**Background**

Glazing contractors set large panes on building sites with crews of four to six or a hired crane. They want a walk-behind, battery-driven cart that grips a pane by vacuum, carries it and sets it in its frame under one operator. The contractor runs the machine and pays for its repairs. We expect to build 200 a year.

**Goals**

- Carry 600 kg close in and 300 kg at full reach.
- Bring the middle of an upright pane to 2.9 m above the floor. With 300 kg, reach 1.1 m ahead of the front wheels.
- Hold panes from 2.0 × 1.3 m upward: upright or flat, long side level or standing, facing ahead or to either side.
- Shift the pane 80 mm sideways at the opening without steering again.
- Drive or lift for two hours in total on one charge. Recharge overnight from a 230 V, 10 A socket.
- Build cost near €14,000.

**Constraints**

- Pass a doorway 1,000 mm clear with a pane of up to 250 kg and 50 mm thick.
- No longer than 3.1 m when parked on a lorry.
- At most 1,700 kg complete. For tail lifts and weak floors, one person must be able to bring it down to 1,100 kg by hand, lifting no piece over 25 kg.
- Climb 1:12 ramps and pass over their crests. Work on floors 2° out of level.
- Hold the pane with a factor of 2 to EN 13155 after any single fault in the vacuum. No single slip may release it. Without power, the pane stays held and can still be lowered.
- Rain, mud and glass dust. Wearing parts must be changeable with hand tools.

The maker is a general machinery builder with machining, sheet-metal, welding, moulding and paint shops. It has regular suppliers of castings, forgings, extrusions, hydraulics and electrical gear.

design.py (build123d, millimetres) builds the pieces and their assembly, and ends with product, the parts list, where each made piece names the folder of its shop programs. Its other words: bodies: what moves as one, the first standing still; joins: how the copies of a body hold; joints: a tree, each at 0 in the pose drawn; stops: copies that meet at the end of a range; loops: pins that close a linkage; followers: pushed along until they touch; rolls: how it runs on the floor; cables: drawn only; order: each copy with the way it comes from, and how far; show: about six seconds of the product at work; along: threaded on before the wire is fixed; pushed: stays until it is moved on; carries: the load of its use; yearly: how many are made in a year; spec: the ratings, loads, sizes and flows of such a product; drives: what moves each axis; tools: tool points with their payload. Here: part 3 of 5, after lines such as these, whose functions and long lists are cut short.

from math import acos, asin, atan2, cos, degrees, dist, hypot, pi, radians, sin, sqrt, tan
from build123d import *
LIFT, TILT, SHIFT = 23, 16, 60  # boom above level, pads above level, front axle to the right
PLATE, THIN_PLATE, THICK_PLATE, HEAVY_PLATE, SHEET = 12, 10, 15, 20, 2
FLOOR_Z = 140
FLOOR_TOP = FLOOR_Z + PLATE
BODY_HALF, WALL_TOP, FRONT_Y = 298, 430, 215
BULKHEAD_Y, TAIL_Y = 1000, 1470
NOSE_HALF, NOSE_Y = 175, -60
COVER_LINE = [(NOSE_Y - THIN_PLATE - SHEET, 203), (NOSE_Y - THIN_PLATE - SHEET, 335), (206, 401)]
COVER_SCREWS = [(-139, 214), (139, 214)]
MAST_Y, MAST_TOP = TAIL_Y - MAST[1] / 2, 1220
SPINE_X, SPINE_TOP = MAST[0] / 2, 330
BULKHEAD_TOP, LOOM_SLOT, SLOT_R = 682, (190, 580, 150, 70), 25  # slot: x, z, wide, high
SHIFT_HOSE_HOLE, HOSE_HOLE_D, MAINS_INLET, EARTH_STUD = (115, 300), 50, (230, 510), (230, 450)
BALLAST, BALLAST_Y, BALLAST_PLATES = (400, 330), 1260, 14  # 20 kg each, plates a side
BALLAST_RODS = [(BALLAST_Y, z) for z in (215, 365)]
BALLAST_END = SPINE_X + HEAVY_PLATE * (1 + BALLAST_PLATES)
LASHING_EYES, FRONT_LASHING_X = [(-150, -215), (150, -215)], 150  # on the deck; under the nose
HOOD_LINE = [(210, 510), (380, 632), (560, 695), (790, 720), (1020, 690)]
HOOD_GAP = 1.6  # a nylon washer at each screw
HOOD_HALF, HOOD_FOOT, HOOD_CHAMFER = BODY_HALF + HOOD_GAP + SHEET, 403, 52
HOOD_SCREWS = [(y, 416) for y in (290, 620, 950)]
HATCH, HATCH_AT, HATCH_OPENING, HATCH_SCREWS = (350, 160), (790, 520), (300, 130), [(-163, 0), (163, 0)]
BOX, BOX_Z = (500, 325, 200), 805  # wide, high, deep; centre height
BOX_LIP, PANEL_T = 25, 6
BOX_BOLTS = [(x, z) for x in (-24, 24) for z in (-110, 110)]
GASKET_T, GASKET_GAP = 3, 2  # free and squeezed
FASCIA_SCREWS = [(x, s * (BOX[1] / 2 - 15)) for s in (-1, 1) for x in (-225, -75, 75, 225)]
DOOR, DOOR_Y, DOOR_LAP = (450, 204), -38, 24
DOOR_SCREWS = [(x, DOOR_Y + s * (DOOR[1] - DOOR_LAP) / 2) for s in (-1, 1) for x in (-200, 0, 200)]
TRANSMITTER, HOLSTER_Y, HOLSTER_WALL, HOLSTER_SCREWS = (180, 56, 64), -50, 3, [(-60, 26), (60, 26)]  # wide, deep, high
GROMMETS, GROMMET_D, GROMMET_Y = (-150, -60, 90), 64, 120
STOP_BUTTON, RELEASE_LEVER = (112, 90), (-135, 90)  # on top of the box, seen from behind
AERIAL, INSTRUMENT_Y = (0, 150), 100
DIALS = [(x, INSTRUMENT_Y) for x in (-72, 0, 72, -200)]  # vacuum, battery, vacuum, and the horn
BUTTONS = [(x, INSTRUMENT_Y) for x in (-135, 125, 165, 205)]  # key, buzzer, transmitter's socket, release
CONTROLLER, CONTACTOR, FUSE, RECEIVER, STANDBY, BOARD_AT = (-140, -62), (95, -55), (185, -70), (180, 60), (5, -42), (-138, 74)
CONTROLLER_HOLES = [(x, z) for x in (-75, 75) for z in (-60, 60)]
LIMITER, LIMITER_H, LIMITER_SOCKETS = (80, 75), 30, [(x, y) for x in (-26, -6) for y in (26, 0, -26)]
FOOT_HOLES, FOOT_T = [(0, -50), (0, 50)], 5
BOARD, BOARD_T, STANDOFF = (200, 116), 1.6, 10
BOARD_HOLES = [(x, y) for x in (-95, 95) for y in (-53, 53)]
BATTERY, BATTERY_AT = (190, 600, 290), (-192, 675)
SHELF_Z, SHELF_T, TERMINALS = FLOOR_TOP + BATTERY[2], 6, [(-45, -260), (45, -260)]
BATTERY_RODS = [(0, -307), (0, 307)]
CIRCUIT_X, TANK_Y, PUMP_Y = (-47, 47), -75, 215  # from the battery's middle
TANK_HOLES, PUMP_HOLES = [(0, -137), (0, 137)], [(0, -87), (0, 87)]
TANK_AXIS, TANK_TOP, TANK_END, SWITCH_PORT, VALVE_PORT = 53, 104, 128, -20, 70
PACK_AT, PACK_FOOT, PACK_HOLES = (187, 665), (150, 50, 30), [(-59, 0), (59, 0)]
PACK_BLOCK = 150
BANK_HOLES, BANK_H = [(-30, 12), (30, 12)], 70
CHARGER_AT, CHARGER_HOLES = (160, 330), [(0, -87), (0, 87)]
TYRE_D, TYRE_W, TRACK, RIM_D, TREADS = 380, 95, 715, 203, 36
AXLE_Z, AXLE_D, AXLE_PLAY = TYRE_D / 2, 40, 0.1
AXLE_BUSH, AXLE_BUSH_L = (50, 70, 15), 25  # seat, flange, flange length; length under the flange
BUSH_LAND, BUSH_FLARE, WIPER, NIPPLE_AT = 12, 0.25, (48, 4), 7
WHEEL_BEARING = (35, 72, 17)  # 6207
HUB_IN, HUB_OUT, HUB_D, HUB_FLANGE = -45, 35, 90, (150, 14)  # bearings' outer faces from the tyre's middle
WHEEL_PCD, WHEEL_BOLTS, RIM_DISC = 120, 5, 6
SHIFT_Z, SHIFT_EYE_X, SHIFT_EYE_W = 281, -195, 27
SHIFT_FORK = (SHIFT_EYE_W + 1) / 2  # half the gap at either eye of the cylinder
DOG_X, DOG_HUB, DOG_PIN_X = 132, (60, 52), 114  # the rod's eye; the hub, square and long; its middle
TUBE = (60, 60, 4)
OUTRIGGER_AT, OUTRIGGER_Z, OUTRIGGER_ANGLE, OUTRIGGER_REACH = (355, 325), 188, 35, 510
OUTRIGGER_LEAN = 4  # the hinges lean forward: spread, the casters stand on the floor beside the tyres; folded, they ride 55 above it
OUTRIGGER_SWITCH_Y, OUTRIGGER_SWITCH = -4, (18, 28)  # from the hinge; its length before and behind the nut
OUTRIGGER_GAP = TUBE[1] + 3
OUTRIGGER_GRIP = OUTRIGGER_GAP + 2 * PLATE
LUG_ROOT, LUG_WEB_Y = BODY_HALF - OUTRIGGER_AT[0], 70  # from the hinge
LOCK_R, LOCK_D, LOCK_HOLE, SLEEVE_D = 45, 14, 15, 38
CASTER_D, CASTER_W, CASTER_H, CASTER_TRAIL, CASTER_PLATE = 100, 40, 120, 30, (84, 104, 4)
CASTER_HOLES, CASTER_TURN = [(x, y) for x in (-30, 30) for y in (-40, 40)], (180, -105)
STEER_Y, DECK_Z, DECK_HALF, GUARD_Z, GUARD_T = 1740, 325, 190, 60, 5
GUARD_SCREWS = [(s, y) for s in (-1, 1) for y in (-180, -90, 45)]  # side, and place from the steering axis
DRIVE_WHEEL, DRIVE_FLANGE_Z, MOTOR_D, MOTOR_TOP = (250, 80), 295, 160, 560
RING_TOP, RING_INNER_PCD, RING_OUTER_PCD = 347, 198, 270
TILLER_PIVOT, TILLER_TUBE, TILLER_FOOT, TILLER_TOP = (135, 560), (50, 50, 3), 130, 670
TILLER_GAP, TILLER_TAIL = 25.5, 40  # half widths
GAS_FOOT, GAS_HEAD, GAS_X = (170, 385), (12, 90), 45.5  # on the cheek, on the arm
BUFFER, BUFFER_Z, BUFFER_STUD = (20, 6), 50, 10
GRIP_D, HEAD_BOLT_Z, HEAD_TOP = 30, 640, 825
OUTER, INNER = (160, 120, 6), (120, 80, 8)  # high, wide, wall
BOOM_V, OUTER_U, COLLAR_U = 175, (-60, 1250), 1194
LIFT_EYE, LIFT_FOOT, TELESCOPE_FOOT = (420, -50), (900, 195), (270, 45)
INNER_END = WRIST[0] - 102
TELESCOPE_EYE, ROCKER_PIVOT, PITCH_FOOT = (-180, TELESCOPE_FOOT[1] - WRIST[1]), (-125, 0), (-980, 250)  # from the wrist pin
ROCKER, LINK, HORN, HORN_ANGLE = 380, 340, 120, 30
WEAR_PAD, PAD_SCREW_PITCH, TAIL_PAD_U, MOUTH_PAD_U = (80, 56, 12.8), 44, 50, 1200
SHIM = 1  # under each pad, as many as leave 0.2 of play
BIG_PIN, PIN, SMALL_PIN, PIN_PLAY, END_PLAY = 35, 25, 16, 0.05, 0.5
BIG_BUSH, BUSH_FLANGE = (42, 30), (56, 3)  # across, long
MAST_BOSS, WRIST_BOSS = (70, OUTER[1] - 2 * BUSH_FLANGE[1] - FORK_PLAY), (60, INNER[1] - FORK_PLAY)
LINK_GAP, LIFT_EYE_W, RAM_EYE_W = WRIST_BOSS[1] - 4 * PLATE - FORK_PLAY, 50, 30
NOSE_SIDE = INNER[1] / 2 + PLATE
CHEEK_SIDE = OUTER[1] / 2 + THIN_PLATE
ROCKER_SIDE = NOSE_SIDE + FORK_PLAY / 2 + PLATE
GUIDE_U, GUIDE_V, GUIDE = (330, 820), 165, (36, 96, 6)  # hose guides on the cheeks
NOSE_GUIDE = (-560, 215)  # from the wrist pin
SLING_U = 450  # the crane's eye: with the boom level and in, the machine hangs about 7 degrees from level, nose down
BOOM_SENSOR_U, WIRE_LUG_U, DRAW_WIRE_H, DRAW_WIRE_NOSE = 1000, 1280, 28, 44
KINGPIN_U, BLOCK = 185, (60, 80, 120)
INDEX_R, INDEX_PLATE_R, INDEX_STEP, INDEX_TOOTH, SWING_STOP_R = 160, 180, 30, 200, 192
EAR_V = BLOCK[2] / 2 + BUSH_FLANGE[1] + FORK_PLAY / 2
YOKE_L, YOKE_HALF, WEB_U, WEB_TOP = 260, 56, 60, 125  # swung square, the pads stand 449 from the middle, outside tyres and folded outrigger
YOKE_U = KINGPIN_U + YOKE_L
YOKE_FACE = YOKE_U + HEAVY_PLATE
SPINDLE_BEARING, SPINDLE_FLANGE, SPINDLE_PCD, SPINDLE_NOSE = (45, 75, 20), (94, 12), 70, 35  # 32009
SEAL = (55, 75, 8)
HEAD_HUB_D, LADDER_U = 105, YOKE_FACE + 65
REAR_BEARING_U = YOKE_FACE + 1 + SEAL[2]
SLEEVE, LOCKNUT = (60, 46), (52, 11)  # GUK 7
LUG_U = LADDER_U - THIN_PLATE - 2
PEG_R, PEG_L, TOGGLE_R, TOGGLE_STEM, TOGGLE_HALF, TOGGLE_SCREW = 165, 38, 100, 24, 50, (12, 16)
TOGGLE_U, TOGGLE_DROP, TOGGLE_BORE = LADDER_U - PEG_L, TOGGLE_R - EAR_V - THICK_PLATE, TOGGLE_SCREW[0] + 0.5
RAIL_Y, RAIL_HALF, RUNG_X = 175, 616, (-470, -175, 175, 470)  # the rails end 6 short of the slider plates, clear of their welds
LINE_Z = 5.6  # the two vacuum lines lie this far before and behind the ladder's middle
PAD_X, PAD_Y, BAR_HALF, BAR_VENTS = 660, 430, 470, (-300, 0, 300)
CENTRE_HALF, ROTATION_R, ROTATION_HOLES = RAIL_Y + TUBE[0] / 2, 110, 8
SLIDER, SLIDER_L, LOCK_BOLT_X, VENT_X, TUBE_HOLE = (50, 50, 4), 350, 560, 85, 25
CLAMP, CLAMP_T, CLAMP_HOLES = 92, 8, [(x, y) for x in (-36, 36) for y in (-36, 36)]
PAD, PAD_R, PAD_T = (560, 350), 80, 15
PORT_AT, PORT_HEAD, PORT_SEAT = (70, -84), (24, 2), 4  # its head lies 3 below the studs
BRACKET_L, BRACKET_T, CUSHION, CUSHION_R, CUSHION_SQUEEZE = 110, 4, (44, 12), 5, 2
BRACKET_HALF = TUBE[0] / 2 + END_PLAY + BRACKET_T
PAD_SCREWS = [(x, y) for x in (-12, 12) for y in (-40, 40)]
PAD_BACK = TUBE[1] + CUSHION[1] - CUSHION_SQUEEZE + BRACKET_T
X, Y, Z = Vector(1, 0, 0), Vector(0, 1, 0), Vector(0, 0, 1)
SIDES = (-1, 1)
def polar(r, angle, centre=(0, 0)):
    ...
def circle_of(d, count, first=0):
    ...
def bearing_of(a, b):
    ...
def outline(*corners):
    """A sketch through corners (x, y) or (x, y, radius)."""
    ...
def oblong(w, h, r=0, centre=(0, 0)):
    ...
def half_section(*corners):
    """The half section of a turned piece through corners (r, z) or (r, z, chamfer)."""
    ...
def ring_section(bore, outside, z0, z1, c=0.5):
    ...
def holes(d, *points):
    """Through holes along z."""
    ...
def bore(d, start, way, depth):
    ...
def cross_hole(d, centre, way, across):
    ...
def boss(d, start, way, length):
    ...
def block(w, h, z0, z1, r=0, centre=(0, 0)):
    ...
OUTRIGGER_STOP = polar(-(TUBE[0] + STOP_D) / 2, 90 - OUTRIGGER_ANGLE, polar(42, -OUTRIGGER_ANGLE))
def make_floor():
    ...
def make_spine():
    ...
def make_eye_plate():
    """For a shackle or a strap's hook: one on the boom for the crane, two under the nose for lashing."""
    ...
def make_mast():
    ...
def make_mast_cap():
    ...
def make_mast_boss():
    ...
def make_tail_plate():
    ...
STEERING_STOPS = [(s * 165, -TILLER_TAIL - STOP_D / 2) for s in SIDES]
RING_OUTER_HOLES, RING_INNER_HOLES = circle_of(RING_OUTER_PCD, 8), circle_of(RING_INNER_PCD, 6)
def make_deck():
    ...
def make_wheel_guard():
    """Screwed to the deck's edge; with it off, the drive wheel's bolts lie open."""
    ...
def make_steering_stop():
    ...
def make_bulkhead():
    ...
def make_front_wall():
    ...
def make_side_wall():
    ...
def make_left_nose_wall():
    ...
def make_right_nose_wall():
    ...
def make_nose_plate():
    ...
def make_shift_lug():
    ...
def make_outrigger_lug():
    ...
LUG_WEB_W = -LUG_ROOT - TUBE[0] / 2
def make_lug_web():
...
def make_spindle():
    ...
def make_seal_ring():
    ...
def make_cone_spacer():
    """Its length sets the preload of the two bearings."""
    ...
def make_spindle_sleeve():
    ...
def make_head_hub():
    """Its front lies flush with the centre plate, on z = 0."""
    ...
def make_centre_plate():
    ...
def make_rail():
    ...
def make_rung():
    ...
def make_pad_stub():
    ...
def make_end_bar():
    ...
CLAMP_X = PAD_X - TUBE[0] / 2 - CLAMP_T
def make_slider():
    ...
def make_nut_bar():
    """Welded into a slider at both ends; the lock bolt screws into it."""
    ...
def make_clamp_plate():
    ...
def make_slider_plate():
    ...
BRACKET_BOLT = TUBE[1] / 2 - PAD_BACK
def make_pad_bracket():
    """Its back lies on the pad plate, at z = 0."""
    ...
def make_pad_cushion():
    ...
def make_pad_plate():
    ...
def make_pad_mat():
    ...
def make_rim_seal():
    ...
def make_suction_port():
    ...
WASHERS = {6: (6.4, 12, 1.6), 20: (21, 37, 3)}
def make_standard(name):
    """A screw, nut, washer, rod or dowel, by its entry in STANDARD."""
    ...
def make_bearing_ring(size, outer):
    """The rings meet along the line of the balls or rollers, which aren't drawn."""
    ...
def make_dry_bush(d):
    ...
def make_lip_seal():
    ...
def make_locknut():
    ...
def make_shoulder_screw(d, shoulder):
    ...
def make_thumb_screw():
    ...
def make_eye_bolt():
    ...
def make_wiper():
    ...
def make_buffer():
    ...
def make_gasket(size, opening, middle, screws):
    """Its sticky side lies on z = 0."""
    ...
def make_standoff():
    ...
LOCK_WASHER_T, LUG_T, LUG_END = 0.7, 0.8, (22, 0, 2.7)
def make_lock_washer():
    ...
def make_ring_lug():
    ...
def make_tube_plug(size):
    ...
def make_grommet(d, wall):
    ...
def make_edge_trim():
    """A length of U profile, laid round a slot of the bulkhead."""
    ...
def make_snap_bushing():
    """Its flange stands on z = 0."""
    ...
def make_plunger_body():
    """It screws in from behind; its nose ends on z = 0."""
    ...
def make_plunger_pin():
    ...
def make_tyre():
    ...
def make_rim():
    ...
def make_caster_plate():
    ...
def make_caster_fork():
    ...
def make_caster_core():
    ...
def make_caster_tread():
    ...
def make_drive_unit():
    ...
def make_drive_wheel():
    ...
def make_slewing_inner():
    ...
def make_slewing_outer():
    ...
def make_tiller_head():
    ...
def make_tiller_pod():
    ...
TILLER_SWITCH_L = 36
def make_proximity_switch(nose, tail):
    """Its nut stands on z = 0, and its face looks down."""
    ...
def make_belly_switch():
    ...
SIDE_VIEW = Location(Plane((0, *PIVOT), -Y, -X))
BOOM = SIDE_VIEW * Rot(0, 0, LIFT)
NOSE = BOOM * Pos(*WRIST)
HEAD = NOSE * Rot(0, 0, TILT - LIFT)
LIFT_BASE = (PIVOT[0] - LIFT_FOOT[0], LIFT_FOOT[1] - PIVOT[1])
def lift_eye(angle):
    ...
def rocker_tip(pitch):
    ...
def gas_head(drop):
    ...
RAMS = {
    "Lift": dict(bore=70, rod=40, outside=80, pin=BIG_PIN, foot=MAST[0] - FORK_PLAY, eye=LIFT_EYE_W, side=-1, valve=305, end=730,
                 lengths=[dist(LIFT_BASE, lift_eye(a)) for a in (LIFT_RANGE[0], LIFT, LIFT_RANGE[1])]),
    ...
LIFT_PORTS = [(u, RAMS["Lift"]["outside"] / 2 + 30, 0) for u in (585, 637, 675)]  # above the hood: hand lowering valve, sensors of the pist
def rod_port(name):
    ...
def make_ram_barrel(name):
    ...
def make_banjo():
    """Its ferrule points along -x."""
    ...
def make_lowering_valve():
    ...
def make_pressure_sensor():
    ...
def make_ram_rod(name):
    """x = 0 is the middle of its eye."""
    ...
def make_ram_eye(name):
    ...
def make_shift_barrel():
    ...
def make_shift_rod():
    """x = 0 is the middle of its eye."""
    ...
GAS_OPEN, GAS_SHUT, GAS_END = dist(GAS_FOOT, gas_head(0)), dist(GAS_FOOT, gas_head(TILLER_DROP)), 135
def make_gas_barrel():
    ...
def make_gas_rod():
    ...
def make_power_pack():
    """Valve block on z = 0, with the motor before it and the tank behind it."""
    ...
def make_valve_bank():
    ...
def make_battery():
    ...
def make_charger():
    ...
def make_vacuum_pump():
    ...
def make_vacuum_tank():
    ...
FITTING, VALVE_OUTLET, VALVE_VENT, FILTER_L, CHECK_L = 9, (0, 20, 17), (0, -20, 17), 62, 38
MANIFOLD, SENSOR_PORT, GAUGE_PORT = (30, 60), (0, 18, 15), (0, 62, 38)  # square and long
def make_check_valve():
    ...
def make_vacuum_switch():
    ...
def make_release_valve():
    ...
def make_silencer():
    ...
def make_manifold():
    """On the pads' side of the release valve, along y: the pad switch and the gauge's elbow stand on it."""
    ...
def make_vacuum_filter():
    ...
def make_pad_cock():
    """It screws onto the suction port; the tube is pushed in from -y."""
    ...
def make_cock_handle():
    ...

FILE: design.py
TEE_ARM, TEE_STOP = 20, 8  # to its mouths, and to where the tubes end in it
UNION_ARM = 16


def make_tube_tee():
    with BuildPart() as p:
        boss(14, (-TEE_ARM, 0, 0), X, 2 * TEE_ARM)
        boss(13, (0, 0, 0), -Y, TEE_ARM)
        cross_hole(8, (0, 0, 0), X, 2 * TEE_ARM)
        bore(7.9, (0, 0, 0), -Y, TEE_ARM)
    return p.part


def make_tube_union():
    with BuildPart() as p:
        revolve(ring_section(8, 14, -UNION_ARM, UNION_ARM, 1), Axis.Z)
    return p.part


CONTROLLER_STUDS = [(25 * (k - 2.5), -28) for k in range(6)]  # U, V, W, minus, pump, plus


def make_controller():
    with BuildPart() as p:
        block(165, 135, 0, FOOT_T, 6)
        block(160, 100, FOOT_T, 50, 10)
        for x, y in CONTROLLER_STUDS:
            boss(14, (x, y, 50), Z, 12)
        block(50, 20, 50, 62, 3, (0, 25))  # signal socket
        holes(5.5, *CONTROLLER_HOLES)
    return p.part


UNIT_STUDS = [(0, -24), (0, 24)]


def footed_unit(w, high):
    """A box on a foot with two screws, and a terminal at each end of its top."""
    with BuildPart() as p:
        block(w, 114, 0, FOOT_T, 5)
        block(w, 80, FOOT_T, high, 5)
        for x, y in UNIT_STUDS:
            boss(12, (x, y, high), Z, 10)
        holes(5.5, *FOOT_HOLES)
    return p.part


CONTACTOR_H, FUSE_H, RECEIVER_H, STANDBY_H = 70, 32, 36, 45
AERIAL_TAIL, JOYSTICKS = 20, [(-55, 0), (55, 0)]


def make_load_limiter():
    with BuildPart() as p:
        block(72, 114, 0, FOOT_T, 5)
        block(72, 80, FOOT_T, LIMITER_H, 5)
        for x, y in LIMITER_SOCKETS:
            boss(12, (x, y, LIMITER_H), Z, 10)
        holes(5.5, *FOOT_HOLES)
    return p.part


def make_boom_sensor():
    """Its wire leaves toward +y, its lead toward -y."""
    with BuildPart() as p:
        block(56, 114, 0, FOOT_T, 5)
        block(56, 72, FOOT_T, 46, 12)
        boss(12, (0, -DRAW_WIRE_NOSE, DRAW_WIRE_H), Y, 2 * DRAW_WIRE_NOSE)
        holes(5.5, *FOOT_HOLES)
    return p.part


def make_aerial():
    with BuildPart() as p:
        revolve(half_section((0, -AERIAL_TAIL), (11, -AERIAL_TAIL), (11, 0), (16, 0), (16, 8), (6, 20), (4, 100, 2), (0, 100)), Axis.Z)
    return p.part


def make_holster():
    """Its back lies on the door, at z = 0."""
    (w, deep, _), t = TRANSMITTER, HOLSTER_WALL
    with BuildPart() as p:
        block(w + 2 * t + 2, 86, 0, t, 0, (0, HOLSTER_Y + 43))
        block(w + 2 * t + 2, 48, 0, deep + 3 * t + 2, 0, (0, HOLSTER_Y + 24))
        extrude(Plane.XZ.offset(-HOLSTER_Y - t) * oblong(w + 2, deep + 2, 12, (0, 2 * t + 1 + deep / 2)), -48, mode=Mode.SUBTRACT)
        holes(5.5, *HOLSTER_SCREWS)
    return p.part


def make_transmitter():
    with BuildPart() as p:
        block(*TRANSMITTER[:2], 0, TRANSMITTER[2], 12)
        fillet(p.edges().group_by(Axis.Z)[-1], 4)
    return p.part


def make_joystick():
    with BuildPart() as p:
        revolve(half_section((0, 0), (18, 0), (18, 3), (5, 16), (4, 26), (8, 30), (8, 42, 3), (0, 42)), Axis.Z)
    return p.part


def make_transmitter_stop():
    with BuildPart() as p:
        revolve(half_section((0, 0), (10, 0), (10, 12), (16, 14), (16, 24, 3), (0, 24)), Axis.Z)
    return p.part


def make_panel_unit(thread, bezel, proud, behind):
    """A dial or button: its bezel stands on z = 0, and a ring nut holds it from behind."""
    with BuildPart() as p:
        revolve(half_section((0, -behind), (thread / 2, -behind), (thread / 2, 0), (bezel / 2, 0), (bezel / 2, 6, 2), (thread / 2 - 2, 6), (thread / 2 - 2, proud), (0, proud)), Axis.Z)
    return p.part


def make_ring_nut(thread):
    with BuildPart() as p:
        extrude(outline(*circle_of(thread + 12, 8)), 6)
        holes(thread, (0, 0))
    return p.part


STOP_BODY = 85


def make_disconnect():
    """Its threaded neck comes up through the box's top, whose underside is z = 0."""
    with BuildPart() as p:
        block(56, 56, -STOP_BODY, 0, 6)
        boss(22, (0, 0, 0), Z, 14)
        boss(12, (0, 0, 0), Z, 24)
        for s in SIDES:
            boss(12, (s * 15, 0, -STOP_BODY), -Z, 10)
    return p.part


def make_stop_knob():
    with BuildPart() as p:
        revolve(Plane.XZ * outline((6, 16), (14, 16), (16, 38), (28, 42, 2), (28, 54, 5), (0, 56), (0, 24), (6, 24)), Axis.Z)
        bore(12, (0, 0, 16), Z, 8)
    return p.part


def make_release_lever():
    lean = Vector(-0.55, 0, 0.835)
    with BuildPart() as p:
        revolve(half_section((0, -45), (11, -45), (11, 0), (20, 0), (20, 10), (12, 34), (7, 70), (0, 70)), Axis.Z)
        boss(10, (0, 0, 62), lean, 30)
        boss(26, Vector(0, 0, 62) + lean * 22, lean, 44)
    return p.part


# ================================================================ places
def toward(point, way, x=None):
    return Location(Plane(tuple(point), x_dir=x, z_dir=way))


def side(x):
    """For a plate drawn in y and z, from x toward +x."""
    return toward((x, 0, 0), X, Y)


def across(y):
    """For a plate drawn in x and z, from y toward -y."""
    return toward((0, y, 0), -Y, X)


def up(z):
    return Pos(0, 0, z)


def pair(inner, thick):
    """Where two plates begin that stand inner to each side of a middle plane."""
    return -inner - thick, inner


def aimed(frame, a, b):
    return frame * Pos(*a) * Rot(0, 0, bearing_of(a, b))


def plumb_under(frame):
    """On the floor under a frame, upright."""
    ahead = frame.x_axis.direction
    return toward((frame.position.X, frame.position.Y, 0), Z, Vector(ahead.X, ahead.Y))


def spindle_at(u):
    return HEAD * toward((u, 0, 0), X, -Z)


FLIP = Rot(180, 0, 0)
AXLE = toward((SHIFT, 0, AXLE_Z), X, -Z)
WHEELS = [toward((SHIFT + s * TRACK / 2, 0, AXLE_Z), X * s, Z) for s in SIDES]
WHEEL_BEARINGS = [w * up(z) for w in WHEELS for z in (HUB_IN, HUB_OUT - WHEEL_BEARING[2])]
AXLE_BUSHES = [toward((s * NOSE_HALF, 0, AXLE_Z), X * s, Z * -s) for s in SIDES]
HINGES = [Pos(s * OUTRIGGER_AT[0], OUTRIGGER_AT[1], OUTRIGGER_Z) * Rot(OUTRIGGER_LEAN, 0, 0) for s in SIDES]
ARMS = [hinge * Rot(0, 0, a) for hinge, a in zip(HINGES, (180 + OUTRIGGER_ANGLE, -OUTRIGGER_ANGLE))]
OUTRIGGER_SENSORS = [toward((s * (BODY_HALF - THIN_PLATE), OUTRIGGER_AT[1] + OUTRIGGER_SWITCH_Y, OUTRIGGER_Z), X * -s) for s in SIDES]
CASTERS = [plumb_under(arm * Pos(OUTRIGGER_REACH, 0, 0)) for arm in ARMS]
FORKS = [Pos(caster.position) * Rot(0, 0, a) for caster, a in zip(CASTERS, CASTER_TURN)]
CASTER_WHEELS = [fork * Pos(CASTER_TRAIL, 0, CASTER_D / 2) * Rot(90, 0, 0) for fork in FORKS]
STEERING = Pos(0, STEER_Y, 0)
DRIVE_AXLE = STEERING * toward((0, 0, DRIVE_WHEEL[0] / 2), X, Y)
TILLER = STEERING * Pos(0, *TILLER_PIVOT)
GAS = aimed(STEERING * side(GAS_X), gas_head(0), GAS_FOOT)  # rod down, so that its oil damps the end of the stroke
TILLER_SENSOR = STEERING * toward((-TILLER_GAP - THIN_PLATE, *TILLER_SWITCH_AT), -X)
BATTERY_FOOT = Pos(*BATTERY_AT, FLOOR_TOP)
SHELF_TOP = Pos(*BATTERY_AT, SHELF_Z + SHELF_T)
TANKS, PUMPS = [[SHELF_TOP * Pos(x, y, 0) for x in CIRCUIT_X] for y in (TANK_Y, PUMP_Y)]
VALVES = [tank * Pos(0, VALVE_PORT, TANK_TOP) for tank in TANKS]
MANIFOLDS = [valve * Pos(*VALVE_OUTLET) for valve in VALVES]
PACK = Pos(*PACK_AT, FLOOR_TOP + PACK_FOOT[2])
BANK = PACK * up(PACK_BLOCK)
CHARGER = Pos(*CHARGER_AT, FLOOR_TOP)
MAINS = toward((MAINS_INLET[0], BULKHEAD_Y + PLATE, MAINS_INLET[1]), Y)
CABINET = toward((0, TAIL_Y, BOX_Z), Y, -X)
PANEL, FASCIA = CABINET * up(SHEET + PANEL_T), CABINET * up(BOX[2] + GASKET_GAP + SHEET)
DOOR_FACE = FASCIA * up(GASKET_GAP + SHEET)
HANDSET = DOOR_FACE * toward((0, HOLSTER_Y + HOLSTER_WALL, 2 * HOLSTER_WALL + 1 + TRANSMITTER[1] / 2), Y, X)
DISCONNECT, LEVER, WHIP = [CABINET * toward((x, BOX[1] / 2 - drop, z), Y, X) for (x, z), drop in ((STOP_BUTTON, SHEET), (RELEASE_LEVER, 0), (AERIAL, 0))]
LIFT_RAM = aimed(SIDE_VIEW, LIFT_BASE, lift_eye(LIFT))
TELESCOPE_RAM = BOOM * Pos(*TELESCOPE_FOOT)
BOOM_SENSOR = BOOM * toward((BOOM_SENSOR_U, BOOM_V + OUTER[0] / 2, 0), Y, Z)
ROCKER_TIP, HORN_AT = rocker_tip(TILT - LIFT), polar(HORN, TILT - LIFT + HORN_ANGLE)
PITCH_RAM = aimed(NOSE, PITCH_FOOT, ROCKER_TIP)
RAM_FEET = {"Lift": LIFT_RAM, "Telescope": TELESCOPE_RAM, "Pitch": PITCH_RAM}
RAM_EYES = {name: foot * Pos(RAMS[name]["lengths"][1], 0, 0) for name, foot in RAM_FEET.items()}
LOWERING_VALVE, *PRESSURE_SENSORS = [LIFT_RAM * toward(port, Y) for port in LIFT_PORTS]
BANJOS = [foot * toward(rod_port(name), Y * RAMS[name]["side"], X) for name, foot in RAM_FEET.items()]
ROCKERS, LINKS = aimed(NOSE, ROCKER_PIVOT, ROCKER_TIP), aimed(NOSE, ROCKER_TIP, HORN_AT)
KING = HEAD * toward((KINGPIN_U, 0, 0), Y, X)
PLUNGERS = [KING * Pos(INDEX_R, 0, EAR_V) * FLIP, spindle_at(LUG_U) * Pos(0, ROTATION_R, 0)]
FACE = spindle_at(LADDER_U)
TOGGLE = spindle_at(TOGGLE_U) * Pos(0, -TOGGLE_R)
SPINDLE_BEARINGS = [spindle_at(REAR_BEARING_U), FACE * FLIP]
LADDER = FACE * up(TUBE[1] / 2)
HALVES = [LADDER * Rot(0, 0, a) for a in (0, 180)]  # upper and right, lower and left
SLIDERS = [half * Pos(0, s * RAIL_Y, 0) for half in HALVES for s in SIDES]
SLIDER_SEAT = LADDER * Pos(0, (SLIDER[0] - TUBE[0]) / 2 + TUBE[2], 0) * LADDER.inverse()  # the lock bolts draw the sliders against the lower walls
CLAMPS = [slider * toward((CLAMP_X, 0, 0), X, Y) for slider in SLIDERS]
PAD_GRID = [(x, y) for y in (PAD_Y, -PAD_Y) for x in (-PAD_X, 0, PAD_X)]
PADS = [FACE * Pos(x, y, PAD_BACK) * Rot(0, 0, 180 * (x > 0)) for x, y in PAD_GRID]
COCKS = [pad * Pos(*PORT_AT) * Rot(0, 0, 180 * ((x > 0) != (y < 0))) for pad, (x, y) in zip(PADS, PAD_GRID)]
TUBE_FACES = (Y, -Y, Z, -Z)
TAIL_PADS = [BOOM * toward(Vector(TAIL_PAD_U, BOOM_V) + n * (INNER[k // 2] / 2 + SHIM), n, X) for k, n in enumerate(TUBE_FACES)]
MOUTH_WALLS = [BOOM * toward(Vector(MOUTH_PAD_U, BOOM_V) + n * (OUTER[k // 2] / 2), n, X) for k, n in enumerate(TUBE_FACES)]
MOUTH_PADS = [wall * up(-OUTER[2] - SHIM) for wall in MOUTH_WALLS]
BALLAST_PLACES = [side(pair(SPINE_X + HEAVY_PLATE * (k + 1), HEAVY_PLATE)[i]) * Pos(BALLAST_Y, FLOOR_TOP) for i in (1, 0) for k in range(BALLAST_PLATES)]  # right, then left
BALLAST_SEATS = [toward((s * BALLAST_END, y, z), X * s) for s in SIDES for y, z in BALLAST_RODS]
HATCHES = [toward((s * HOOD_HALF, *HATCH_AT), X * s, Y) for s in SIDES]
HOOD_SEATS = [toward((s * BODY_HALF, y, z), X * s) for s in SIDES for y, z in HOOD_SCREWS]
EARTH = toward((EARTH_STUD[0], BULKHEAD_Y, EARTH_STUD[1]), -Y, -X)

# each pin: where its head stands, with its flat toward x; its size; and what it grips
PINS = {
    "Boom pin": [(frame * up(CHEEK_SIDE), BIG_PIN, 2 * CHEEK_SIDE) for frame in (SIDE_VIEW * Pos(*LIFT_BASE), BOOM, BOOM * Pos(*LIFT_EYE))],
    "Wrist pin": [(frame * up(NOSE_SIDE), BIG_PIN, 2 * NOSE_SIDE) for frame in (NOSE * Rot(0, 0, -90), NOSE * Pos(*PITCH_FOOT))],
    "Kingpin": [(KING * up(EAR_V + THICK_PLATE), BIG_PIN, 2 * (EAR_V + THICK_PLATE))],
    "Link pin": [(ROCKERS * Pos(ROCKER, 0, ROCKER_SIDE) * Rot(0, 0, 180), BIG_PIN, 2 * ROCKER_SIDE)],
    "Rocker pin": [(ROCKERS * up(ROCKER_SIDE), PIN, 2 * ROCKER_SIDE)],
    "Horn pin": [(HEAD * Pos(*polar(HORN, HORN_ANGLE), WRIST_BOSS[1] / 2) * Rot(0, 0, -HORN_ANGLE), PIN, WRIST_BOSS[1])],
    "Telescope pin": [(TELESCOPE_RAM * up(CHEEK_SIDE), PIN, 2 * CHEEK_SIDE)],
    "Nose pin": [(NOSE * Pos(*TELESCOPE_EYE, NOSE_SIDE), PIN, 2 * NOSE_SIDE)],
    "Outrigger pin": [(hinge * up(OUTRIGGER_GRIP / 2), PIN, OUTRIGGER_GRIP) for hinge in HINGES],
    "Shift pin": [(toward((x, -SHIFT_FORK - THIN_PLATE, SHIFT_Z), -Y), SMALL_PIN, 2 * (SHIFT_FORK + THIN_PLATE)) for x in (SHIFT_EYE_X, DOG_X)],
    "Tiller pin": [(TILLER * toward((TILLER_GAP + THIN_PLATE, 0, 0), X), SMALL_PIN, 2 * (TILLER_GAP + THIN_PLATE))],
}
ALL_PINS = [(f"{name}-{k}", *pin) for name, pins in PINS.items() for k, pin in enumerate(pins, 1)]
GREASED, CLOCKED = ALL_PINS[1:7] + ALL_PINS[11:13], ALL_PINS[:9]  # the first pin has an angled nipple
KEEPERS = {size: [head * up(-grip - END_PLAY) * FLIP for _, head, d, grip in ALL_PINS if d == size] for size in KEEPER}
AXLE_KEEPERS = [wheel * up(HUB_OUT) for wheel in WHEELS]

# push-in tees on the frame, which hang on their tubes: x, y, z in the ladder, and whether the branch points up
TEES = [(-362, 0, LINE_Z, 0), (-245, 0, LINE_Z, 0), (-298, 0, -LINE_Z, 0), (250, 0, -LINE_Z, 180)]
TEE_PLACES = [LADDER * Pos(x, y, z) * Rot(0, 0, a) for x, y, z, a in TEES]
UNIONS = [(378 + s * (UNION_ARM + 1), 0, s * LINE_Z) for s in SIDES]
TIE_X = (-410, -330, -216, -110, 110, 216, 320, 418)


def copies(part, places):
    return [place * part for place in places]


def standard(name, places):
    return copies(make_standard(name), places)


def spread(frames, points, z=0, turn=Location()):
    """Each point on each frame."""
    return [frame * Pos(x, y, z) * turn for frame in frames for x, y in points]


def pins(name, part):
    return copies(part, [head for head, _, _ in PINS[name]])


def keeper_screws(name, d, more=()):
    return standard(name, [place * up(KEEPER[d][1]) for place in (*KEEPERS[d], *more)])

if __name__ == "__main__":
    ram_pin_half = LIFT_EYE_W / 2 + END_PLAY, RAM_EYE_W / 2 + END_PLAY
    assembly = Compound(children=[
        up(FLOOR_Z) * make_floor(),  # Floor-1
        *copies(make_spine(), map(side, pair(SPINE_X, HEAVY_PLATE))),  # Spine
        Pos(0, MAST_Y, 0) * make_mast(),  # Mast-1
        Pos(0, MAST_Y, MAST_TOP) * make_mast_cap(),  # Mast cap-1
        SIDE_VIEW * up(-MAST_BOSS[1] / 2) * make_mast_boss(),  # Mast boss-1
        across(TAIL_Y + PLATE) * make_tail_plate(),  # Tail plate-1
        STEERING * up(DECK_Z) * make_deck(),  # Deck-1
        STEERING * up(GUARD_Z) * make_wheel_guard(),  # Wheel guard-1
        *standard("Guard screw", [STEERING * toward((s * (DECK_HALF + GUARD_T), y, DECK_Z + HEAVY_PLATE / 2), X * s) for s, y in GUARD_SCREWS]),  # Guard screw
        *copies(make_eye_bolt(), spread([STEERING], LASHING_EYES, DECK_Z + HEAVY_PLATE)),  # Lashing eye
        *copies(make_eye_plate(), [*[side(x) * Pos(FRONT_Y, FLOOR_Z) * Rot(0, 0, 180) for x in pair(FRONT_LASHING_X, THICK_PLATE)], BOOM * Pos(SLING_U, BOOM_V + OUTER[0] / 2, -THICK_PLATE / 2)]),  # Eye plate
        *copies(make_steering_stop(), spread([STEERING], STEERING_STOPS, DECK_Z)),  # Steering stop
        across(BULKHEAD_Y + PLATE) * make_bulkhead(),  # Bulkhead-1
        across(FRONT_Y + PLATE) * make_front_wall(),  # Front wall-1
        *copies(make_side_wall(), map(side, pair(BODY_HALF - THIN_PLATE, THIN_PLATE))),  # Side wall
        side(-NOSE_HALF) * make_left_nose_wall(),  # Left nose wall-1
        side(NOSE_HALF - THICK_PLATE) * make_right_nose_wall(),  # Right nose wall-1
        across(NOSE_Y) * make_nose_plate(),  # Nose plate-1
        *copies(make_shift_lug(), [across(y + THIN_PLATE) * Pos(SHIFT_EYE_X, SHIFT_Z) for y in pair(SHIFT_FORK, THIN_PLATE)]),  # Shift lug
        *copies(make_outrigger_lug(), [hinge * Rot(0, a, 0) * up(z) for hinge, a in zip(HINGES, (180, 0)) for z in pair(OUTRIGGER_GAP / 2, PLATE)]),  # Outrigger lug
        *copies(make_lug_web(), [hinge * across(LUG_WEB_Y + PLATE) * Pos(s * (LUG_ROOT + LUG_WEB_W / 2), 0) for hinge, s in zip(HINGES, SIDES)]),  # Lug web
        *copies(make_outrigger_stop(), [hinge * Pos(s * OUTRIGGER_STOP[0], OUTRIGGER_STOP[1], -OUTRIGGER_GRIP / 2) for hinge, s in zip(HINGES, SIDES)]),  # Outrigger stop
        *copies(make_proximity_switch(*OUTRIGGER_SWITCH), OUTRIGGER_SENSORS),  # Outrigger switch
        *copies(make_flanged_bush(), [frame * turn * up(half) for frame, half in ((SIDE_VIEW, MAST_BOSS[1] / 2), (KING, BLOCK[2] / 2)) for turn in (Location(), FLIP)]),  # Flanged bush
        *copies(make_ballast_plate(), BALLAST_PLACES),  # Ballast plate
        *standard("Ballast rod", [seat * up(30) for seat in BALLAST_SEATS]),  # Ballast rod
        *standard("Ballast washer", BALLAST_SEATS),  # Ballast washer
        *standard("Ballast nut", [seat * up(WASHERS[20][2]) for seat in BALLAST_SEATS]),  # Ballast nut
        *copies(make_edge_trim(), [across(BULKHEAD_Y + PLATE) * Pos(s * LOOM_SLOT[0], LOOM_SLOT[1]) for s in SIDES]),  # Edge trim
        across(FRONT_Y + PLATE) * Pos(*SHIFT_HOSE_HOLE) * make_grommet(HOSE_HOLE_D, PLATE),  # Hose grommet-1

        *copies(make_axle_bush(), AXLE_BUSHES),  # Axle bush
        *copies(make_wiper(), [bush * up(AXLE_BUSH[2] - WIPER[1]) for bush in AXLE_BUSHES]),  # Axle wiper
        AXLE * make_axle(),  # Axle-1
        AXLE * up(DOG_PIN_X - SHIFT) * make_dog_hub(),  # Dog hub-1
        *copies(make_dog_plate(), [across(y + THIN_PLATE) * Pos(DOG_X, SHIFT_Z) for y in pair(SHIFT_FORK, THIN_PLATE)]),  # Dog plate
        toward((DOG_PIN_X, -DOG_HUB[0] / 2, AXLE_Z), Y) * make_standard("Dog pin"),  # Dog pin-1
        Pos(SHIFT_EYE_X, 0, SHIFT_Z) * make_shift_barrel(),  # Shift barrel-1
        Pos(DOG_X, 0, SHIFT_Z) * make_shift_rod(),  # Shift rod-1
        *copies(make_wheel_hub(), WHEELS),  # Wheel hub
        *copies(make_bearing_ring(WHEEL_BEARING, False), WHEEL_BEARINGS),  # Wheel bearing inner
        *copies(make_bearing_ring(WHEEL_BEARING, True), WHEEL_BEARINGS),  # Wheel bearing outer
        *copies(make_bearing_spacer(), [wheel * up(HUB_IN + WHEEL_BEARING[2]) for wheel in WHEELS]),  # Bearing spacer
        *copies(make_rim(), WHEELS),  # Rim
        *copies(make_tyre(), WHEELS),  # Tyre
        *standard("Wheel bolt", spread(WHEELS, WHEEL_HOLES, HUB_FLANGE[1] + RIM_DISC)),  # Wheel bolt

        ARMS[0] * make_left_outrigger_arm(),  # Left outrigger arm-1
        ARMS[1] * make_right_outrigger_arm(),  # Right outrigger arm-1
        *copies(make_outrigger_sleeve(), [arm * up(END_PLAY - OUTRIGGER_GAP / 2) for arm in ARMS]),  # Outrigger sleeve
        *copies(make_outrigger_post(), [caster * up(POST_Z) for caster in CASTERS]),  # Outrigger post
        *copies(make_post_cap(), [caster * up(POST_TOP) for caster in CASTERS]),  # Post cap
        *copies(make_outrigger_foot(), [caster * up(CASTER_H) for caster in CASTERS]),  # Outrigger foot
        *copies(make_lock_pin(), [arm * Pos(LOCK_R, 0, OUTRIGGER_GRIP / 2) for arm in ARMS]),  # Lock pin
        *copies(make_caster_plate(), CASTERS),  # Caster plate
        *copies(make_caster_fork(), FORKS),  # Caster fork
        *copies(make_caster_core(), CASTER_WHEELS),  # Caster core
        *copies(make_caster_tread(), CASTER_WHEELS),  # Caster tread
        *standard("Caster screw", spread(CASTERS, CASTER_HOLES, POST_Z)),  # Caster screw
        *standard("Caster nut", spread(CASTERS, CASTER_HOLES, CASTER_H - CASTER_PLATE[2], FLIP)),  # Caster nut

        STEERING * make_slewing_outer(),  # Slewing ring outer-1
        STEERING * make_slewing_inner(),  # Slewing ring inner-1
        *standard("Deck screw", spread([STEERING], RING_OUTER_HOLES, DECK_Z + HEAVY_PLATE)),  # Deck screw
        STEERING * make_drive_unit(),  # Drive unit-1
        DRIVE_AXLE * make_drive_wheel(),  # Drive wheel-1
        STEERING * up(RING_TOP) * make_tiller_base(),  # Tiller base-1
        *standard("Ring screw", spread([STEERING], RING_INNER_HOLES, RING_TOP + PLATE)),  # Ring screw
        *copies(make_tiller_cheek(), [STEERING * side(x) for x in pair(TILLER_GAP, THIN_PLATE)]),  # Tiller cheek
        *copies(make_tiller_stop(), spread([STEERING * side(-TILLER_GAP - THIN_PLATE)], TILLER_STOPS)),  # Tiller stop
        TILLER * make_tiller_foot(),  # Tiller foot-1
        TILLER * toward((0, -TILLER_TUBE[1] / 2, BUFFER_Z), -Y) * make_buffer(),  # Tiller buffer-1
        TILLER_SENSOR * make_proximity_switch(THIN_PLATE - END_PLAY, TILLER_SWITCH_L),  # Tiller switch-1
        TILLER * make_tiller_arm(),  # Tiller arm-1
        TILLER * make_tiller_head(),  # Tiller head-1
        TILLER * make_tiller_pod(),  # Tiller switch pod-1
        TILLER * make_belly_switch(),  # Belly switch-1
        TILLER * toward((31, 0, HEAD_BOLT_Z), X) * make_standard("Tiller head screw"),  # Tiller head screw-1
        GAS * make_gas_barrel(),  # Gas spring barrel-1
        GAS * Pos(GAS_OPEN, 0, 0) * make_gas_rod(),  # Gas spring rod-1
        TILLER * side(TILLER_TUBE[0] / 2) * Pos(*GAS_HEAD) * make_spring_spacer(),  # Spring spacer-1
        STEERING * side(TILLER_GAP + THIN_PLATE) * Pos(*GAS_FOOT) * make_shoulder_screw(10, 20),  # Short shoulder screw-1
        TILLER * side(TILLER_TUBE[0] / 2) * Pos(*GAS_HEAD) * make_shoulder_screw(10, 30),  # Long shoulder screw-1

        BATTERY_FOOT * make_battery(),  # Battery-1
        *standard("Battery rod", spread([BATTERY_FOOT], BATTERY_RODS, 314)),  # Battery rod
        SHELF_TOP * up(-SHELF_T) * make_shelf(),  # Shelf-1
        *standard("Battery nut", spread([SHELF_TOP], BATTERY_RODS)),  # Battery nut
        *copies(make_vacuum_tank(), TANKS),  # Vacuum tank
        *copies(make_vacuum_pump(), PUMPS),  # Vacuum pump
        *standard("Shelf screw", spread(TANKS, TANK_HOLES, FOOT_T) + spread(PUMPS, PUMP_HOLES, FOOT_T)),  # Shelf screw
        *copies(make_check_valve(), [tank * toward((0, TANK_END, TANK_AXIS), Y) for tank in TANKS]),  # Check valve
        *copies(make_vacuum_switch(), spread(TANKS, [(0, SWITCH_PORT)], TANK_TOP) + [manifold * Pos(*SENSOR_PORT) for manifold in MANIFOLDS]),  # Vacuum switch
        *copies(make_release_valve(), VALVES),  # Release valve
        *copies(make_silencer(), [valve * toward(VALVE_VENT, -Y) for valve in VALVES]),  # Vent silencer
        *copies(make_manifold(), MANIFOLDS),  # Vacuum manifold
        *copies(make_vacuum_filter(), [manifold * toward((0, MANIFOLD[1], 0), Y) for manifold in MANIFOLDS]),  # Vacuum filter
        PACK * up(-PACK_FOOT[2]) * make_pack_foot(),  # Pack foot-1
        PACK * make_power_pack(),  # Power pack-1
        *standard("Pack screw", spread([Pos(*PACK_AT)], PACK_HOLES, FLOOR_Z, FLIP)),  # Pack screw
        BANK * make_valve_bank(),  # Valve bank-1
        *standard("Valve bank screw", spread([BANK], BANK_HOLES, BANK_H)),  # Valve bank screw
        MAINS * make_panel_unit(22, 34, 16, 42),  # Mains inlet-1
        EARTH * make_lock_washer(),  # Earth lock washer-1
        EARTH * up(LOCK_WASHER_T) * make_ring_lug(),  # Earth lug-1
        EARTH * up(LOCK_WASHER_T + LUG_T) * make_standard("Earth screw"),  # Earth screw-1
        CHARGER * make_charger(),  # Charger-1
        *standard("Charger screw", spread([CHARGER], CHARGER_HOLES, FOOT_T)),  # Charger screw

        side(0) * make_hood_top(),  # Hood top-1
        side(-HOOD_HALF) * make_left_hood_side(),  # Left hood side-1
        side(HOOD_HALF) * make_right_hood_side(),  # Right hood side-1
        across(HOOD_LINE[0][0]) * make_hood_front(),  # Hood front-1
        *copies(make_hood_hatch(), HATCHES),  # Hood hatch
        *standard("Hatch nut", spread(HATCHES, HATCH_SCREWS, -SHEET, FLIP)),  # Hatch nut
        *copies(make_thumb_screw(), spread(HATCHES, HATCH_SCREWS, SHEET)),  # Hatch screw
        *standard("Hood washer", HOOD_SEATS),  # Hood washer
        *standard("Hood screw", [seat * up(HOOD_GAP + SHEET) for seat in HOOD_SEATS]),  # Hood screw
        side(0) * make_nose_cover(),  # Nose cover-1
        *standard("Cover screw", spread([across(COVER_LINE[0][0])], COVER_SCREWS)),  # Cover screw

        CABINET * make_box_body(),  # Box body-1
        *copies(make_box_end(), [CABINET * side(x) * Pos(0, BOX[2] / 2) for x in pair(BOX[0] / 2 - SHEET, SHEET)]),  # Box end
        *standard("Door nut", spread([CABINET], FASCIA_SCREWS, BOX[2] - SHEET, FLIP) + spread([FASCIA], DOOR_SCREWS, -SHEET, FLIP) + spread([DOOR_FACE], HOLSTER_SCREWS, -SHEET, FLIP)),  # Door nut
        *copies(make_grommet(GROMMET_D, SHEET), [CABINET * toward((x, -BOX[1] / 2, GROMMET_Y), Y) for x in GROMMETS]),  # Cable gland
        PANEL * up(-PANEL_T) * make_box_panel(),  # Box panel-1
        *standard("Box screw", spread([PANEL], BOX_BOLTS)),  # Box screw
        PANEL * Pos(*CONTROLLER) * make_controller(),  # Traction controller-1
        PANEL * Pos(*CONTACTOR) * footed_unit(50, CONTACTOR_H),  # Main contactor-1
        PANEL * Pos(*FUSE) * footed_unit(32, FUSE_H),  # Main fuse-1
        PANEL * Pos(*RECEIVER) * footed_unit(60, RECEIVER_H),  # Radio receiver-1
        PANEL * Pos(*STANDBY) * footed_unit(50, STANDBY_H),  # Standby battery-1
        PANEL * Pos(*LIMITER) * make_load_limiter(),  # Load limiter-1
        *standard("Panel screw", spread([PANEL], PANEL_SCREWS, FOOT_T)),  # Panel screw
        *copies(make_standoff(), spread([PANEL * Pos(*BOARD_AT)], BOARD_HOLES)),  # Standoff
        PANEL * Pos(*BOARD_AT, STANDOFF) * make_valve_board(),  # Valve board-1
        *standard("Board screw", spread([PANEL * Pos(*BOARD_AT)], BOARD_HOLES, STANDOFF + BOARD_T)),  # Board screw
        DISCONNECT * make_disconnect(),  # Emergency disconnect-1
        DISCONNECT * make_stop_knob(),  # Stop knob-1
        LEVER * make_release_lever(),  # Release lever-1
        WHIP * make_aerial(),  # Aerial-1
        FASCIA * up(-SHEET) * make_instrument_plate(),  # Instrument plate-1
        FASCIA * up(-SHEET) * make_gasket(BOX[:2], (BOX[0] - BOX_LIP, BOX[1] - 2 * BOX_LIP), 0, FASCIA_SCREWS),  # Box gasket-1
        DOOR_FACE * up(-SHEET) * make_box_door(),  # Box door-1
        DOOR_FACE * up(-SHEET) * make_gasket(DOOR, DOOR_OPENING, DOOR_Y, DOOR_SCREWS),  # Door gasket-1
        *standard("Door screw", spread([FASCIA], FASCIA_SCREWS) + spread([DOOR_FACE], DOOR_SCREWS) + spread([DOOR_FACE], HOLSTER_SCREWS, HOLSTER_WALL)),  # Door screw
        *copies(make_panel_unit(52, 62, 4, 42), spread([FASCIA], DIALS[::2])),  # Vacuum gauge
        FASCIA * Pos(*DIALS[1]) * make_panel_unit(52, 62, 4, 42),  # Battery gauge-1
        FASCIA * Pos(*DIALS[3]) * make_panel_unit(52, 62, 12, 42),  # Horn-1
        FASCIA * Pos(*BUTTONS[0]) * make_panel_unit(22, 30, 14, 42),  # Key switch-1
        FASCIA * Pos(*BUTTONS[1]) * make_panel_unit(22, 30, 9, 42),  # Buzzer-1
        FASCIA * Pos(*BUTTONS[2]) * make_panel_unit(22, 30, 16, 42),  # Transmitter socket-1
        FASCIA * Pos(*BUTTONS[3]) * make_panel_unit(22, 30, 10, 42),  # Release button-1
        *copies(make_ring_nut(52), spread([FASCIA], DIALS, -SHEET, FLIP)),  # Gauge nut
        *copies(make_ring_nut(22), [*spread([FASCIA], BUTTONS, -SHEET, FLIP), DISCONNECT * up(SHEET), *[top * up(-SHEET) * FLIP for top in (LEVER, WHIP)], MAINS * up(-PLATE) * FLIP]),  # Button nut
        DOOR_FACE * make_holster(),  # Holster-1
        HANDSET * make_transmitter(),  # Transmitter-1
        *copies(make_joystick(), spread([HANDSET], JOYSTICKS, TRANSMITTER[2])),  # Joystick
        HANDSET * up(TRANSMITTER[2]) * make_transmitter_stop(),  # Transmitter stop-1

        BOOM * Pos(0, BOOM_V) * make_outer_boom(),  # Outer boom-1
        *copies(make_boom_cheek(), [BOOM * up(z) for z in pair(OUTER[1] / 2, THIN_PLATE)]),  # Boom cheek
        BOOM * side(COLLAR_U) * Pos(BOOM_V, 0) * make_boom_collar(),  # Boom collar-1
        *copies(make_hose_guide(), [BOOM * toward((u, GUIDE_V, s * CHEEK_SIDE), X, Z * s) for s in SIDES for u in GUIDE_U] + [NOSE * toward((*NOSE_GUIDE, NOSE_SIDE), X, Z)]),  # Hose guide
        BOOM * toward((OUTER_U[0], BOOM_V, 0), -X, Y) * make_tube_plug(OUTER),  # Boom plug-1
        *copies(make_mouth_pad(), [pad * up(-WEAR_PAD[2]) for pad in MOUTH_PADS]),  # Mouth pad
        *standard("Pad insert", spread(MOUTH_PADS, WEAR_SCREWS)),  # Pad insert
        *copies(make_pad_shim(), MOUTH_PADS + [pad * up(-SHIM) for pad in TAIL_PADS]),  # Pad shim
        *standard("Mouth pad screw", spread(MOUTH_WALLS, WEAR_SCREWS)),  # Mouth pad screw
        BOOM * Pos(0, BOOM_V) * make_inner_boom(),  # Inner boom-1
        BOOM * side(INNER_END) * Pos(BOOM_V, 0) * make_inner_boom_cap(),  # Inner boom cap-1
        BOOM * Pos(WIRE_LUG_U, BOOM_V + INNER[0] / 2, -PANEL_T / 2) * make_wire_lug(),  # Wire lug-1
        BOOM_SENSOR * make_boom_sensor(),  # Boom sensor-1
        *standard("Boom sensor screw", spread([BOOM_SENSOR], FOOT_HOLES, FOOT_T)),  # Boom sensor screw
        *copies(make_nose_cheek(), [NOSE * up(z) for z in pair(INNER[1] / 2, PLATE)]),  # Nose cheek
        NOSE * side(TIE_U) * Pos(PITCH_FOOT[1], 0) * make_cheek_tie(),  # Cheek tie-1
        *copies(make_tail_pad(), TAIL_PADS),  # Tail pad
        *standard("Tail pad screw", spread(TAIL_PADS, WEAR_SCREWS, WEAR_PAD[2] - WEAR_SINK / 2 + 1.12 * 8)),  # Tail pad screw
        LIFT_RAM * make_ram_barrel("Lift"),  # Lift barrel-1
        RAM_EYES["Lift"] * make_ram_rod("Lift"),  # Lift rod-1
        RAM_EYES["Lift"] * make_ram_eye("Lift"),  # Lift rod eye-1
        TELESCOPE_RAM * make_ram_barrel("Telescope"),  # Telescope barrel-1
        RAM_EYES["Telescope"] * make_ram_rod("Telescope"),  # Telescope rod-1
        RAM_EYES["Telescope"] * make_ram_eye("Telescope"),  # Telescope rod eye-1
        PITCH_RAM * make_ram_barrel("Pitch"),  # Pitch barrel-1
        RAM_EYES["Pitch"] * make_ram_rod("Pitch"),  # Pitch rod-1
        RAM_EYES["Pitch"] * make_ram_eye("Pitch"),  # Pitch rod eye-1
        *copies(make_banjo(), BANJOS),  # Banjo
        LOWERING_VALVE * make_lowering_valve(),  # Lowering valve-1
        *copies(make_pressure_sensor(), PRESSURE_SENSORS),  # Pressure sensor
        *copies(make_lift_spacer(), [RAM_EYES["Lift"] * turn * up(ram_pin_half[0]) for turn in (Location(), FLIP)]),  # Lift spacer
        *copies(make_telescope_spacer(), [TELESCOPE_RAM * turn * up(ram_pin_half[1]) for turn in (Location(), FLIP)]),  # Telescope spacer

        *copies(make_rocker(), [ROCKERS * up(z) for z in pair(ROCKER_SIDE - PLATE, PLATE)]),  # Rocker
        *copies(make_rocker_spacer(), [LINKS * turn * up(LINK_GAP / 2 + PLATE + END_PLAY) for turn in (Location(), FLIP)]),  # Rocker spacer
        *copies(make_link(), [LINKS * up(z) for z in pair(LINK_GAP / 2, PLATE)]),  # Link
        LINKS * across(THIN_PLATE / 2) * Pos(LINK / 2, 0) * make_link_web(),  # Link web-1
        *copies(make_dry_bush(BIG_PIN), [LINKS * up(z) for z in pair(LINK_GAP / 2, PLATE)]),  # Large dry bush
        *copies(make_dry_bush(PIN), [LINKS * Pos(LINK, 0, z) for z in pair(LINK_GAP / 2, PLATE)] + [ROCKERS * up(z) for z in pair(INNER[1] / 2, PLATE)]),  # Small dry bush
        *copies(make_wrist_plate(), [HEAD * up(z) for z in pair(WRIST_BOSS[1] / 2 - PLATE, PLATE)]),  # Wrist plate
        HEAD * up(-WRIST_BOSS[1] / 2) * make_wrist_boss(),  # Wrist boss-1
        *copies(make_wrist_bush(), [HEAD * up(z) for z in pair(WRIST_BOSS[1] / 2 - BIG_BUSH[1], BIG_BUSH[1])]),  # Wrist bush
        KING * make_swivel_block(),  # Swivel block-1
        KING * up(INDEX_V) * make_index_plate(),  # Index plate-1
        spindle_at(YOKE_U) * make_yoke_plate(),  # Yoke plate-1
        KING * up(EAR_V) * make_upper_ear(),  # Upper ear-1
        KING * up(-EAR_V - THICK_PLATE) * make_lower_ear(),  # Lower ear-1
        *copies(make_yoke_web(), [HEAD * Pos(KINGPIN_U, 0, z) for z in pair(YOKE_HALF, PANEL_T)]),  # Yoke web
        KING * Pos(SWING_STOP_R, 0, SWING_STOP_V) * make_swing_stop(),  # Swing stop-1
        TOGGLE * up(-THICK_PLATE) * make_toggle_lug(),  # Toggle lug-1
        TOGGLE * up(END_PLAY) * make_stop_toggle(),  # Stop toggle-1
        TOGGLE * make_shoulder_screw(*TOGGLE_SCREW),  # Toggle screw-1
        PLUNGERS[1] * up(-THICK_PLATE) * make_plunger_lug(),  # Plunger lug-1
        *copies(make_plunger_body(), PLUNGERS),  # Plunger body
        *copies(make_plunger_pin(), PLUNGERS),  # Plunger pin
        spindle_at(YOKE_U) * make_spindle(),  # Spindle-1

        *standard("Spindle screw", spread([spindle_at(YOKE_U)], SPINDLE_HOLES, -SPINDLE_FLANGE[1], FLIP)),  # Spindle screw
        spindle_at(YOKE_FACE) * make_seal_ring(),  # Seal ring-1
        spindle_at(REAR_BEARING_U - SEAL[2]) * make_lip_seal(),  # Lip seal-1
        *copies(make_bearing_ring(SPINDLE_BEARING, False), SPINDLE_BEARINGS),  # Spindle bearing cone
        *copies(make_bearing_ring(SPINDLE_BEARING, True), SPINDLE_BEARINGS),  # Spindle bearing cup
        spindle_at(REAR_BEARING_U + SPINDLE_BEARING[2]) * make_cone_spacer(),  # Cone spacer-1
        FACE * make_spindle_sleeve(),  # Spindle sleeve-1
        FACE * up(SLEEVE[1]) * make_locknut(),  # Spindle locknut-1

        FACE * make_head_hub(),  # Head hub-1
        FACE * up(-THIN_PLATE) * make_centre_plate(),  # Centre plate-1
        FACE * Pos(0, PEG_R, -PEG_L) * make_stop_peg(),  # Stop peg-1
        *copies(make_rail(), spread(HALVES, [(0, RAIL_Y)])),  # Rail
        *copies(make_rung(), spread([LADDER], [(x, 0) for x in RUNG_X])),  # Rung
        *copies(make_snap_bushing(), [*[LADDER * toward((x + s * TUBE[0] / 2, 0, 0), X * s) for s in SIDES for x in RUNG_X], TILLER * toward((0, -TILLER_TUBE[1] / 2, TILLER_FOOT + 40), -Y)]),  # Snap bushing
        *copies(make_pad_stub(), HALVES),  # Pad stub
        *copies(make_end_bar(), spread(HALVES, [(PAD_X, 0)])),  # End bar
        *copies(make_tube_plug(TUBE), [half * toward((x, s * BAR_HALF, 0), Y * s, X) for half in HALVES for x, s in ((0, 1), (PAD_X, 1), (PAD_X, -1))]),  # Tube plug
        *copies(make_slider(), [SLIDER_SEAT * slider for slider in SLIDERS]),  # Slider
        *copies(make_nut_bar(), [SLIDER_SEAT * slider * toward((0, s * (SLIDER[2] - SLIDER[0] / 2), 0), Y * s, X) for slider, s in zip(SLIDERS, (1, 1, -1, -1))]),  # Nut bar
        *copies(make_slider_plate(), CLAMPS),  # Slider plate
        *standard("Slider dowel", CLAMPS),  # Slider dowel
        *copies(make_clamp_plate(), [clamp * up(CLAMP_T + TUBE[0]) for clamp in CLAMPS]),  # Clamp plate
        *standard("Clamp bolt", spread(CLAMPS, CLAMP_HOLES, 2 * CLAMP_T + TUBE[0])),  # Clamp bolt
        *standard("Clamp nut", spread(CLAMPS, CLAMP_HOLES, 0, FLIP)),  # Clamp nut
        *standard("Lock bolt", [LADDER * toward((x * LOCK_BOLT_X, y * RAIL_Y - TUBE[0] / 2, 0), -Y) for x in SIDES for y in SIDES]),  # Lock bolt
        *copies(make_pad_plate(), PADS),  # Pad plate
        *copies(make_pad_mat(), [pad * up(PAD_T) for pad in PADS]),  # Pad mat
        *copies(make_rim_seal(), [pad * up(PAD_T) for pad in PADS]),  # Rim seal
        *copies(make_suction_port(), spread(PADS, [PORT_AT], PAD_T + PORT_SEAT)),  # Suction port
        *copies(make_pad_cock(), COCKS),  # Pad cock
        *copies(make_cock_handle(), COCKS),  # Cock handle
        *copies(make_pad_bracket(), PADS),  # Pad bracket
        *copies(make_pad_cushion(), [pad * up(-BRACKET_T - CUSHION[1]) for pad in PADS]),  # Pad cushion
        *standard("Pad screw", spread(PADS, PAD_SCREWS, -BRACKET_T, FLIP)),  # Pad screw
        *standard("Pad bolt", [pad * toward((-BRACKET_HALF, 0, BRACKET_BOLT), -X) for pad in PADS]),  # Pad bolt
        *standard("Pad nut", [pad * toward((BRACKET_HALF, 0, BRACKET_BOLT), X) for pad in PADS]),  # Pad nut
        *copies(make_tube_tee(), TEE_PLACES),  # Tube tee
        *copies(make_tube_union(), [LADDER * toward(union, X) for union in UNIONS]),  # Tube union
